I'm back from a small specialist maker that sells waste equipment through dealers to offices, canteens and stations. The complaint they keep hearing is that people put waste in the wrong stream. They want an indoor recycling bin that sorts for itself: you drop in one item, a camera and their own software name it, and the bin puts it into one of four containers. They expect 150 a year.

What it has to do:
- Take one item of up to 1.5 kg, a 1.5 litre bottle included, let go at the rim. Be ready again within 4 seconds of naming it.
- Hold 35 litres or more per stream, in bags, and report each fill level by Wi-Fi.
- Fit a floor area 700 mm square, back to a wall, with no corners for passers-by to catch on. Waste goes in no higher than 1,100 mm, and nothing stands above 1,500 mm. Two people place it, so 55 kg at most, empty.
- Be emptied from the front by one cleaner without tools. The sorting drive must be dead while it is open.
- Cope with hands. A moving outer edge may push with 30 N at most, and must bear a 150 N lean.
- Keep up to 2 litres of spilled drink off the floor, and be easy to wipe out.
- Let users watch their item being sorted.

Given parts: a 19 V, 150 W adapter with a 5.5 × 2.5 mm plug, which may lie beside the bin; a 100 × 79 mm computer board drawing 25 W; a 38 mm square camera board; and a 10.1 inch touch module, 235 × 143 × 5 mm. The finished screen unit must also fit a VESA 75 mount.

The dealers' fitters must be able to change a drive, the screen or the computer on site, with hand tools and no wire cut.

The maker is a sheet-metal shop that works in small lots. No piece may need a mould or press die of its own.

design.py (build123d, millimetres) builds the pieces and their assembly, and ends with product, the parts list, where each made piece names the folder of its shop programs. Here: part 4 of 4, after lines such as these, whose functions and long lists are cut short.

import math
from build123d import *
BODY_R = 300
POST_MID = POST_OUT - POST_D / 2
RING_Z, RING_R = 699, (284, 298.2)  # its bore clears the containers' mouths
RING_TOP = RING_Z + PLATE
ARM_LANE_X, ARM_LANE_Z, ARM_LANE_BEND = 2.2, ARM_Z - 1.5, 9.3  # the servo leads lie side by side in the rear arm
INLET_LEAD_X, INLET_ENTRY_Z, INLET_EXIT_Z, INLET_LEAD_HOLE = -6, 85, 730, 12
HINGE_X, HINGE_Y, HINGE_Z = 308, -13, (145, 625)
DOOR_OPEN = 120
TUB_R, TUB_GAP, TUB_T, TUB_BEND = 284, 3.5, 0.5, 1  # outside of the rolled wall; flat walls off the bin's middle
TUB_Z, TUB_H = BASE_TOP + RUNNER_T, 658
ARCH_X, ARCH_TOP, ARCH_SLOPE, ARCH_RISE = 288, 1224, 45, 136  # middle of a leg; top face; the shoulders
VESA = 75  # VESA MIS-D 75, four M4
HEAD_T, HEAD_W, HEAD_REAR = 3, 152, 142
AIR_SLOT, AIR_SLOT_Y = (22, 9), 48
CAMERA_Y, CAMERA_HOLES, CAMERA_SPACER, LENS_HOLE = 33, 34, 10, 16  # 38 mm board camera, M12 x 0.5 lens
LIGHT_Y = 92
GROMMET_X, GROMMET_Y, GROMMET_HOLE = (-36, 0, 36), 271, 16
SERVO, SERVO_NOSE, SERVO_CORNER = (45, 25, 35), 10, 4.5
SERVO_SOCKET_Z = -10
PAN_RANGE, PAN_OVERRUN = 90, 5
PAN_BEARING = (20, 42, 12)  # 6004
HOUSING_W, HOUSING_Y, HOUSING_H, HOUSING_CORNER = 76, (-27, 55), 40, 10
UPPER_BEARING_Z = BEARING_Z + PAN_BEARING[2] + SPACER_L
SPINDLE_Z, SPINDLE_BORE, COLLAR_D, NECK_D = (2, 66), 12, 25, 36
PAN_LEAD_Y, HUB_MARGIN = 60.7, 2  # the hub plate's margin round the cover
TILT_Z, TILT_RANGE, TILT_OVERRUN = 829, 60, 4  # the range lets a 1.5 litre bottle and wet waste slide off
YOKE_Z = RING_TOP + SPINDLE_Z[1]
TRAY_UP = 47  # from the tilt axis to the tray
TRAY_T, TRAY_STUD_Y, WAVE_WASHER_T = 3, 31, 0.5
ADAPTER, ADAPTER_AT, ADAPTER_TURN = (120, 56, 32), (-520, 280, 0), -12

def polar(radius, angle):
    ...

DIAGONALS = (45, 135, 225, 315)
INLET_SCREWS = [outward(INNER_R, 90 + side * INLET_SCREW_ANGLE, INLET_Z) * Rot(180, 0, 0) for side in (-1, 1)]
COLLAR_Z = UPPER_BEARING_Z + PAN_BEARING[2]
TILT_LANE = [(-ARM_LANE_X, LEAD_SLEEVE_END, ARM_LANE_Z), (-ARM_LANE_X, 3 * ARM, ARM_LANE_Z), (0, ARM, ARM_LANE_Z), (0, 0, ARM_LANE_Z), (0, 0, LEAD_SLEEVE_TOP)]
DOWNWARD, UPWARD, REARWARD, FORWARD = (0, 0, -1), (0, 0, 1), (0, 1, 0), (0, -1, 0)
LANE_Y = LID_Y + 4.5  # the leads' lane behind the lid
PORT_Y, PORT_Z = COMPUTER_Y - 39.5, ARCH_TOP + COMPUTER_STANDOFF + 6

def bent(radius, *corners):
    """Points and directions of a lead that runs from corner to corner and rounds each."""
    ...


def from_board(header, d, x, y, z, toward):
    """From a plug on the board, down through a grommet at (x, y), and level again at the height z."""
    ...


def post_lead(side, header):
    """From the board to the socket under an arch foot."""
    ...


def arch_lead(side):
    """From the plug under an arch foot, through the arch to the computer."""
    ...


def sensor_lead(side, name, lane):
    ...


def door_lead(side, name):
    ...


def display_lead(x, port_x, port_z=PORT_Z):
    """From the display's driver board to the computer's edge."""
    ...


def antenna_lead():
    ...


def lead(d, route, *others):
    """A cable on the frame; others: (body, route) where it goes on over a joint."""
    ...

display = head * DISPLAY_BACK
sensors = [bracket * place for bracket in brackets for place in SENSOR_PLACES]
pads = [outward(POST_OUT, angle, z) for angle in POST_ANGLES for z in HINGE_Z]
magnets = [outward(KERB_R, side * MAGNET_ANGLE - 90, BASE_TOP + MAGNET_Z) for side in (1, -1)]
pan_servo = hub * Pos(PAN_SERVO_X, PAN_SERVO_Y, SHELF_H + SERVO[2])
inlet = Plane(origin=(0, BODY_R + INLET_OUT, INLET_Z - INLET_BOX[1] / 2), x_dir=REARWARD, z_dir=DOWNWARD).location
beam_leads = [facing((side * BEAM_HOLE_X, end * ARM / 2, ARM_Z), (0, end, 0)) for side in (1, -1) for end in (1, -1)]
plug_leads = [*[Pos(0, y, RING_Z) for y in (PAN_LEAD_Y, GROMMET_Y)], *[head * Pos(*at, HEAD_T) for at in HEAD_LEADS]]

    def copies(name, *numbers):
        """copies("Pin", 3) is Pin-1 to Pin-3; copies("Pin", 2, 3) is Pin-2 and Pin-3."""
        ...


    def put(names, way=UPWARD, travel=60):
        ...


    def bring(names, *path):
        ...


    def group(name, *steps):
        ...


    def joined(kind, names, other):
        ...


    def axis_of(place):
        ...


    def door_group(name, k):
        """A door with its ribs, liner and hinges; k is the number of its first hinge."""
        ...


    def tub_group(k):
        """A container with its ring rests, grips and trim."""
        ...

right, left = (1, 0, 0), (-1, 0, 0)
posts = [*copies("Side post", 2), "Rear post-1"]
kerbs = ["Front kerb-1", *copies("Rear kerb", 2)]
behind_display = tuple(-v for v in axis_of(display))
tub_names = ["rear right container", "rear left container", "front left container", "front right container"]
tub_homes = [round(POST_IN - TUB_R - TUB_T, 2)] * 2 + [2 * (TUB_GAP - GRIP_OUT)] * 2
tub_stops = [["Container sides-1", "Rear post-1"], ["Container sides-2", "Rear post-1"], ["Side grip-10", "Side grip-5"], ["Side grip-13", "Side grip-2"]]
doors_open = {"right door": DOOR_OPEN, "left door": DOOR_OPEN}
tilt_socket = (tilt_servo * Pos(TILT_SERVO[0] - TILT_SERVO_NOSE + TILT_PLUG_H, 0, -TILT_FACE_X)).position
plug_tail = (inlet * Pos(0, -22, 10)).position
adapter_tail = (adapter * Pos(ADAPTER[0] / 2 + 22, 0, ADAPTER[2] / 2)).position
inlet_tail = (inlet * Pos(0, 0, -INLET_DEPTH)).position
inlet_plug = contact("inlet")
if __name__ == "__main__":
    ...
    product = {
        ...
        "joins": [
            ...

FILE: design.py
            *joined("glue", copies("Cable clip", 11, 12), "Side post-1"), *joined("glue", copies("Cable clip", 13, 14), "Side post-2"),
            ["Arch socket-1", "Cable clip-12", "clamp"], ["Arch socket-2", "Cable clip-14", "clamp"],
            # The outer rings are a push fit between shoulder, spacer and retainer; the inner rings a light drive fit between collar and circlip
            *joined("press", copies("Pan bearing outer ring", 2), "Pan housing-1"),
            *joined("press", [*copies("Pan bearing inner ring", 2), "Pan stop pin-1", "Spindle bush-1"], "Pan spindle-1"),
            ["Circlip-1", "Pan spindle-1", "snap"],
            ["Tilt bearing outer ring-1", "Cradle-1", "press"], ["Drive bearing outer ring-1", "Yoke-1", "press"], ["Tilt buffer-1", "Stop sleeve-1", "press"],
            *joined("press", copies("Stub stud", 4), "Cradle-1"),
            *joined("press", copies("Tray stud", 2), "Tray-1"),
            *joined("press", copies("Board standoff", 4), "Controller box-1"), *joined("snap", copies("Grommet", 3), "Controller box-1"),
            *joined("press", [*copies("Head nut", 2), *copies("Computer standoff", 4)], "Head bracket-1"),
            *joined("press", copies("Cover nut", 4), "Computer cover-1"),
            *joined("press", copies("Display insert", 4), "Display case-1"),  # knurled, and melted in
            *joined("press", [*copies("Lead bush", 4), "Beam bush-1"], "Cross beam-1"), *joined("press", copies("Plug bush", 2), "Rear arm-1"),
            ["Lead sleeve-1", "Beam bush-1", "glue"],  # cyanoacrylate, so that the cores turn in the sleeve, and not the sleeve in the beam
            *[[f"{bush}-{k}", f"{seat}-{k}", "press"] for bush, seat in (("Cap bush", "Post cap"), ("Foot bush", "Arch foot")) for k in (1, 2)],
            *joined("press", copies("Plug bush", 3, 4), "Head bracket-1"),
            *joined("press", ["Exit bush-1", "Inlet bush-1"], "Rear post-1"), *joined("snap", copies("Ring grommet", 4), "Middle ring-1"),
            # Each socket's spring holds its plug, and a hand pulls it out
            ["Power plug-1", "Power inlet-1", "press"], *[[f"Arch plug-{k}", f"Arch socket-{k}", "press"] for k in (1, 2)],
        ],
        "joints": [
            {"name": "pan", "type": "hinge", "on": "frame", "moves": "yoke", "at": [0, 0, RING_TOP + UPPER_BEARING_Z], "axis": UPWARD, "range": [-PAN_RANGE, PAN_RANGE]},
            {"name": "pan servo", "type": "hinge", "on": "frame", "moves": "servo gear", "at": list(pan_servo.position), "axis": UPWARD},
            {"name": "tilt", "type": "hinge", "on": "yoke", "moves": "tray", "at": [0, 0, TILT_Z], "axis": right, "range": [-TILT_RANGE, TILT_RANGE]},
            *[{"name": name.lower(), "type": "hinge", "on": "frame", "moves": name.lower(), "at": [side * HINGE_X, HINGE_Y, HINGE_Z[0]], "axis": [0, 0, side], "range": [0, DOOR_OPEN],
               "holds_by": [f"Door catch-{k}", f"{name}-1"]} for name, side, k in (("Right door", 1, 1), ("Left door", -1, 2))],
            *[{"name": name, "type": "slide", "on": "frame", "moves": name, "at": [*polar(TUB_R / 2, angle), TUB_Z], "axis": FORWARD, "range": [-home, 2 * BODY_R], "comes_out": True,
               "after": doors_open if name.startswith("front") else {**doors_open, name.replace("rear", "front"): 2 * BODY_R}} for name, angle, home in zip(tub_names, DIAGONALS, tub_homes)],
        ],
        "stops": [{"joint": name.lower(), **stop} for name, k in (("Right door", 1), ("Left door", 2))
                  for stop in ({"at": 0, "between": [f"{name}-1", f"Door catch-{k}"]}, {"at": DOOR_OPEN, "between": [f"Hinge door leaf-{2 * k}", f"Hinge fixed leaf-{2 * k}"]})]
        + [{"joint": name, "at": -home, "between": pair} for name, home, pair in zip(tub_names, tub_homes, tub_stops)],
        "couples": [{"follows": "pan servo", "drive": "pan", "ratio": -1, "between": ["Servo gear-1", "Pan spindle-1"]}],
        "drives": [
            {"joint": "pan", "by": ["Servo case-1", "Servo horn-1"], "rated": 1.5, "peak": 4.6, "speed": 90, "brake": False},
            {"joint": "tilt", "by": ["Tilt servo case-1", "Tilt servo horn-1"], "rated": 3.3, "peak": 6, "speed": 90, "brake": False},  # the saver slips at the peak
        ],
        "tools": [{"on": "Tray-1", "at": [0, 0, TILT_Z + TRAY_UP + TRAY_T], "payload_kg": 1.5}],
        # Rails: 19 V 7.9 A from the adapter, through the inlet and the board's fuse. With both servos stalled, all loads together take 7.6 A.
        #   19 V, always on: the computer (1.3 A, left arch lead), and the 12 V and 5 V converter modules.
        #   12 V 1 A: the display (0.5 A) and the light (0.17 A) by the right arch lead, and the relay's coil.
        #   5 V 1 A, and 3.3 V from that: the controller and the fill sensors.
        #   Motor rail, 19 V, behind the door relay and a soft-start MOSFET; the controller reads it back. It feeds the tilt servo (2.8 A at stall)
        #   through a fuse of its own, and the pan servo (4.2 A at stall) through a 12 V 5 A converter.
        # Pan and tilt servo: driver and encoder in the case; each has a 3-core bus lead through the rear arm. The tilt lead goes on through the spindle,
        #   as three loose high-flex cores that spread the pan's twist along a fixed sleeve in the arm; nothing flexes with the tilt.
        #   Its spare length in the box, which lets its plug be drawn up to the servo, is left out
        # The servos' current limits hold the pan, and the tray's way back, to 1 N m, and the tipping stroke to 3.8 N m (23 N at the lip).
        #   That is under the saver's 4 N m, so the encoder sees a blocked tray at once, and the servo backs off. If the limit fails, the saver slips at 6 N m.
        #   While the item lies on the sinking side, its weight adds to the push, and the servo presses down with 1 N m at most.
        # Door switches: a 2-core lead each; they lie in series with the relay's coil and the MOSFET's gate, so an open door cuts both servos twice.
        # Fill sensors: a 5-core lead each (3.3 V, ground, I2C, shutdown), under the middle ring and up a side post.
        # Computer: serial link by the right arch lead; display by HDMI and USB (touch); camera by its ribbon; antenna by a coaxial lead; fan on its carrier.
        # Each arch lead parts at a plug under its foot, so head, arch, rim and drum come off with no wire cut.
        # The display's and the light's power wires are cores of the right arch lead, and are drawn from the computer's edge on
        # The leads are made up beforehand, and their contacts are clicked into the plug housings once laid; the housings are left out
        "cables": [
            lead(4, [(adapter_tail, (*polar(1, ADAPTER_TURN), 0)), ((-370, 262, 2.1), (0.95, 0.3, 0)), ((-240, 322, 2.1), right), ((-120, 322, 2.1), right), (plug_tail, right)]),
            lead(4, bent(12.4, inlet_tail, (0, inlet_tail.Y, INLET_ENTRY_Z - 5), (0, POST_MID, INLET_ENTRY_Z - 1.5), (0, POST_MID, INLET_ENTRY_Z + 10))
                 + [((INLET_LEAD_X, POST_MID, INLET_ENTRY_Z + 42), UPWARD)]
                 + bent(12.4, (INLET_LEAD_X, POST_MID, RING_Z), (INLET_LEAD_X, POST_MID, INLET_EXIT_Z + 3), (INLET_LEAD_X, LANE_Y, INLET_EXIT_Z + 3),
                        (inlet_plug.X, LANE_Y, inlet_plug.Z), inlet_plug)),
            lead(3, from_board("pan", 3, ARM_LANE_X, GROMMET_Y + 0.5, ARM_LANE_Z, (0, -1))
                 + bent(ARM_LANE_BEND, (ARM_LANE_X, 2 * PAN_LEAD_Y, ARM_LANE_Z), (ARM_LANE_X, PAN_LEAD_Y, ARM_LANE_Z), (ARM_LANE_X, PAN_LEAD_Y, RING_TOP + 3))
                 + [((pan_servo * Pos(0, SERVO[1] / 2 + 2.2, SERVO_SOCKET_Z - 3.5)).position, UPWARD)]),
            lead(3, from_board("tilt", 3, -ARM_LANE_X, GROMMET_Y + 0.5, ARM_LANE_Z, (0, -1)) + bent(ARM_LANE_BEND, *TILT_LANE),
                 ("yoke", [((0, 0, YOKE_Z), UPWARD), (tilt_socket, UPWARD)])),
            *[lead(4, route) for side, header in ((-1, "computer"), (1, "head")) for route in (post_lead(side, header), arch_lead(side))],
            *[lead(2.5, route) for side, name in ((1, "right"), (-1, "left")) for route in (sensor_lead(side, name, "rear"), sensor_lead(side, name, "front"), door_lead(side, name))],
            lead(3.5, display_lead(-15, -15)),
            lead(3.5, display_lead(6, 15)),
            lead(2.5, display_lead(14, 29, PORT_Z + 2)),
            lead(1.2, antenna_lead()),
            lead(0.3, [((0, CAMERA_Y + 16.5, ARCH_TOP + HEAD_T + CAMERA_SPACER + 2.8), REARWARD), ((0, PORT_Y, PORT_Z - 3), REARWARD)]),
            *[lead(1.4, bent(6, (x, PORT_Y, PORT_Z - 1), (x, AIR_SLOT_Y - 5, PORT_Z - 1), (x, AIR_SLOT_Y - 5, ARCH_TOP - 3), (x, LIGHT_Y - 6, ARCH_TOP - 3))) for x in (VESA / 2 - 2.4, VESA / 2 - 0.8)],
        ],
        "order": [
            {"put": ["Base plate-1"]}, put(copies("Weld nut", 4)), put(copies("Runner pin", 8), travel=10), put("Guide rib-1"), put(posts), put(kerbs, travel=15),
            put("Cross beam-1", travel=300), put(["Front arm-1", "Rear arm-1"], travel=300), put(["Middle ring-1", "Hub plate-1"], travel=300), put(copies("Post cap", 3)),
            put([*copies("Side ridge", 2), "Rear ridge-1", "Front ridge-1"], travel=20), put(copies("Drum guide", 4), travel=10), put(copies("Container guide", 2), FORWARD, 20),
            *[put(copies("Post pad", k, k + 1), axis_of(pads[k]), 10) for k in (1, 3, 5)],
            put(copies("Levelling foot", 4), DOWNWARD, 20),
            *[put(f"{name}-{k}", axis_of(place), 8) for name, places in (("Lead bush", beam_leads), ("Plug bush", plug_leads[:2])) for k, place in enumerate(places, 1)],
            put("Beam bush-1", travel=8), {"put": ["Lead sleeve-1"], "in_place": "threaded"},
            put(copies("Ring grommet", 4), travel=8), put(copies("Cable clip", 10), DOWNWARD, 15),
            put(copies("Cable clip", 11, 12), left, 15), put(copies("Cable clip", 13, 14), right, 15), put(copies("Arch socket", 2), travel=30),
            *[put(f"Door magnet-{k}", axis_of(place), 10) for k, place in enumerate(magnets, 1)], put(copies("Sill trim", 3), travel=15),
            put([*copies("Inner runner", 2), *copies("Outer runner", 2)], travel=15),
            put(copies("Door catch", 2), DOWNWARD, 30), put(copies("Catch screw", 4), travel=15),
            *[step for k in (1, 2) for step in (
                group(f"sensors {k}", {"put": [f"Sensor bracket-{k}"]},
                      *[step for n in (2 * k - 1, 2 * k) for step in (put(f"Fill sensor-{n}", axis_of(sensors[n - 1]), 15),
                                                                      put(copies("Sensor screw", 2 * n - 1, 2 * n), axis_of(sensors[n - 1]), 10))]),
                put(f"@sensors {k}", (left, right)[k - 1], 40))],
            bring(copies("Bracket screw", 2), (0, 0, -40), (-100, 0, 0), (0, 0, 200)), bring(copies("Bracket screw", 3, 4), (0, 0, -40), (100, 0, 0), (0, 0, 200)),
            # The retainer is slipped over the spindle first; then the spindle stands on its neck, and a sleeve presses the upper bearing to the collar by its inner ring
            group("spindle", {"put": ["Pan spindle-1"]}, put("Pan stop pin-1", DOWNWARD, 50), put("Bearing retainer-1", DOWNWARD, 45),
                  put(["Pan bearing outer ring-2", "Pan bearing inner ring-2"], DOWNWARD, 40)),
            # An anvil in the housing's throat backs the lower inner ring, and its step stops the spindle's end, so no force passes through the balls
            group("pan drive", {"put": ["Pan housing-1"]}, put(["Pan bearing outer ring-1", "Pan bearing inner ring-1"], travel=40), put("Bearing spacer-1", travel=30),
                  put("@spindle", travel=50), put("Circlip-1", DOWNWARD, 15), put(copies("Retainer screw with thread lock", 4), travel=35),
                  put(["Servo case-1", "Servo horn-1"], REARWARD, 40), put(copies("Servo screw with thread lock", 4), DOWNWARD, 15),
                  put("Servo gear-1", travel=50), put(copies("Gear screw with thread lock", 4), travel=15)),
            put("@pan drive", travel=20), bring(copies("Housing screw", 4), (0, 0, -40), (0, -400, 0)),
            put("Servo cover-1", REARWARD, 50), put("Pan cover-1", travel=80), bring(copies("Pan cover screw", 4), (0, 0, -40), (0, -400, 0)),
            group("yoke", {"put": ["Yoke-1"]}, put("Stop nut-1", right, 10), put(["Drive bearing outer ring-1", "Drive bearing inner ring-1"], right, 10)),
            put("@yoke", travel=15), put(copies("Yoke screw with thread lock", 4), travel=15), put("Spindle bush-1", travel=10),
            group("tilt drive", {"put": ["Tilt servo case-1", "Tilt servo horn-1"]}, put("Servo saver-1", right, 20), put(copies("Horn screw with thread lock", 4), right, 20),
                  put("Drive plate-1", right, 10), put(copies("Saver screw with thread lock", 4), right, 15)),
            put("@tilt drive", FORWARD, 60), put(copies("Tilt servo screw with thread lock", 4), left, 15),
            put("Drip skirt-1", travel=100), put(copies("Skirt screw", 2), right, 15), put("Pivot spacer-1", left, 10),
            group("cradle", {"put": ["Cradle-1"]}, put(copies("Stub stud", 4), left, 15), put(["Tilt bearing outer ring-1", "Tilt bearing inner ring-1"], left, 15)),
            put("@cradle", travel=65), put("Pivot pin-1", left, 25), put("Drive stub-1", right, 25), put(copies("Stub nut", 4), right, 10),
            group("tilt stop", {"put": ["Stop sleeve-1"]}, put("Tilt buffer-1", left, 10)), put("@tilt stop", left, 15), put("Stop washer-1", left, 10), put("Tilt stop pin-1", left, 30),
            put("Stop cover-1", left, 15), put(copies("Stop cover screw", 2), left, 15),
            group("tray", {"put": ["Tray-1"]}, put(copies("Tray stud", 2), travel=20)), put("@tray", travel=30),
            put(copies("Wave washer", 2), DOWNWARD, 12), *[bring([f"Thumb nut-{k}"], (0, 0, -10), (0, side * 200, 0)) for k, side in ((1, -1), (2, 1))],
            group("box", {"put": ["Controller box-1"]}, put(copies("Board standoff", 4), REARWARD, 15), put(copies("Grommet", 3), DOWNWARD, 10)),
            put("@box", FORWARD, 30), bring(copies("Box washer", 2), (0, -60, 0), (0, 0, 300)), bring(copies("Box screw", 2), (0, -60, 0), (0, 0, 300)), put("Exit bush-1", FORWARD, 40),
            put("Controller board-1", FORWARD, 40), put(copies("Lid spacer", 4), FORWARD, 40),
            group("lid", {"put": ["Controller lid-1"]}, put("Lid gasket-1", REARWARD, 50)), put("@lid", FORWARD, 50), put(copies("Lid screw", 4), FORWARD, 10),
            put("Rear shell-1", REARWARD, 320), put(copies("Shell washer", 4), REARWARD, 10), put(copies("Shell screw", 4), REARWARD, 15), put("Inlet bush-1", REARWARD, 10),
            group("inlet", {"put": ["Inlet box-1"]}, put("Power inlet-1", DOWNWARD, 25), bring(["Inlet nut-1"], (0, 0, 18), (0, -30, 0))),
            put("@inlet", REARWARD, 30), *[put(f"Inlet screw-{k}", axis_of(place), 20) for k, place in enumerate(INLET_SCREWS, 1)],
            # A bag ring goes in with its bag while the container is out
            *[step for k in (1, 2, 3, 4) for step in (tub_group(k), put(f"@{tub_names[k - 1]}", FORWARD, 2 * BODY_R), put(f"Bag ring-{k}", travel=15))],
            door_group("Right door", 1), put("@right door", (1, -1, 0)), put(copies("Hinge screw", 4), right, 20),
            put([*copies("Hinge guard", 2), *copies("Door guard", 2)], right, 15),
            door_group("Left door", 3), put("@left door", (-1, -1, 0)), put(copies("Hinge screw", 5, 8), left, 20),
            put([*copies("Hinge guard", 3, 4), *copies("Door guard", 3, 4)], left, 15),
            group("drum", {"put": ["Drum-1"]}, put("Top ring-1", travel=20), put("Window-1", DOWNWARD, 230)), put("@drum", travel=280),
            group("rim", {"put": ["Rim ring-1"]}, put("Rim band-1", DOWNWARD, 20)), put("@rim", travel=20),
            put(copies("Arch plug", 2), travel=65), put(copies("Cap bush", 2), travel=12),
            group("arch", {"put": ["Arch bar-1"]}, put(copies("Arch shoulder", 2), DOWNWARD, 30),
                  put(copies("Arch leg", 2), DOWNWARD, 30), put(copies("Arch foot", 2), DOWNWARD, 20), put(copies("Foot bush", 2), DOWNWARD, 10)),
            put("@arch", travel=30), put("Wall bracket-1", travel=30), put(copies("Top washer", 6), travel=10), put(copies("Top screw", 6), travel=25),
            put(copies("Arch sleeve", 2), travel=25),
            group("display", {"put": ["Display case-1"]}, put(copies("Display insert", 4), behind_display, 10),
                  put("Antenna-1", axis_of(display), 20), put("Touch panel-1", axis_of(display), 20)),
            group("head", {"put": ["Head bracket-1"]}, put(copies("Head nut", 2), travel=10), put(copies("Computer standoff", 4), DOWNWARD, 25),
                  put("@display", axis_of(display), 20), put(copies("Display screw", 4), behind_display, 12), put("Camera-1", travel=10), put(copies("Camera screw", 4), DOWNWARD, 10),
                  put("Light strip-1", DOWNWARD, 10), put("Computer-1"), put(copies("Computer screw", 4), travel=10)),
            group("cover", {"put": ["Computer cover-1"]}, put(copies("Cover nut", 4), travel=10)),
            put("@head", travel=30), put(copies("Head screw", 2), DOWNWARD, 30), put(copies("Plug bush", 3, 4), travel=8), put("@cover", REARWARD, 160), put(copies("Cover screw", 4), DOWNWARD, 15),
            put("Power plug-1", axis_of(inlet), 20), put("Power adapter-1"),
        ],
        "show": [
            {"move": {"pan": 45}, "seconds": 0.5}, {"move": {"tilt": TILT_RANGE}, "seconds": 0.7}, {"move": {"tilt": 0}, "seconds": 0.7},
            {"move": {"pan": -45}, "seconds": 1}, {"move": {"tilt": -TILT_RANGE}, "seconds": 0.7}, {"move": {"tilt": 0}, "seconds": 0.7}, {"move": {"pan": 0}, "seconds": 0.5},
            {"move": doors_open, "seconds": 1}, {"move": {"right door": 0, "left door": 0}, "seconds": 1},
        ],
        "tolerances": {"Pan housing": {"general": "ISO 2768-mK", "datums": [[0, HOUSING_Y[0] + 2, 0], [0, 0, UPPER_BEARING_Z]],
                                       "features": [{"at": [0, 0, UPPER_BEARING_Z], "d": PAN_BEARING[1], "size": "H7", "ra": 0.8}]},
                       "Pan spindle": {"general": "ISO 2768-mK", "datums": [[COLLAR_D / 2 - 1, 0, COLLAR_Z], [PAN_BEARING[0] / 2, 0, UPPER_BEARING_Z]],
                                       "features": [{"at": [PAN_BEARING[0] / 2, 0, UPPER_BEARING_Z], "size": "js5", "ra": 0.4}]}},
        "beside": ["Power adapter-1"],
        "carries": [{"on": ["Tray-1"], "newtons": 15}],
        "spec": {"grams": 42500, "volts": 19, "watts": 150, "mates": [["Display case-1", "VESA 75"]]},
    }
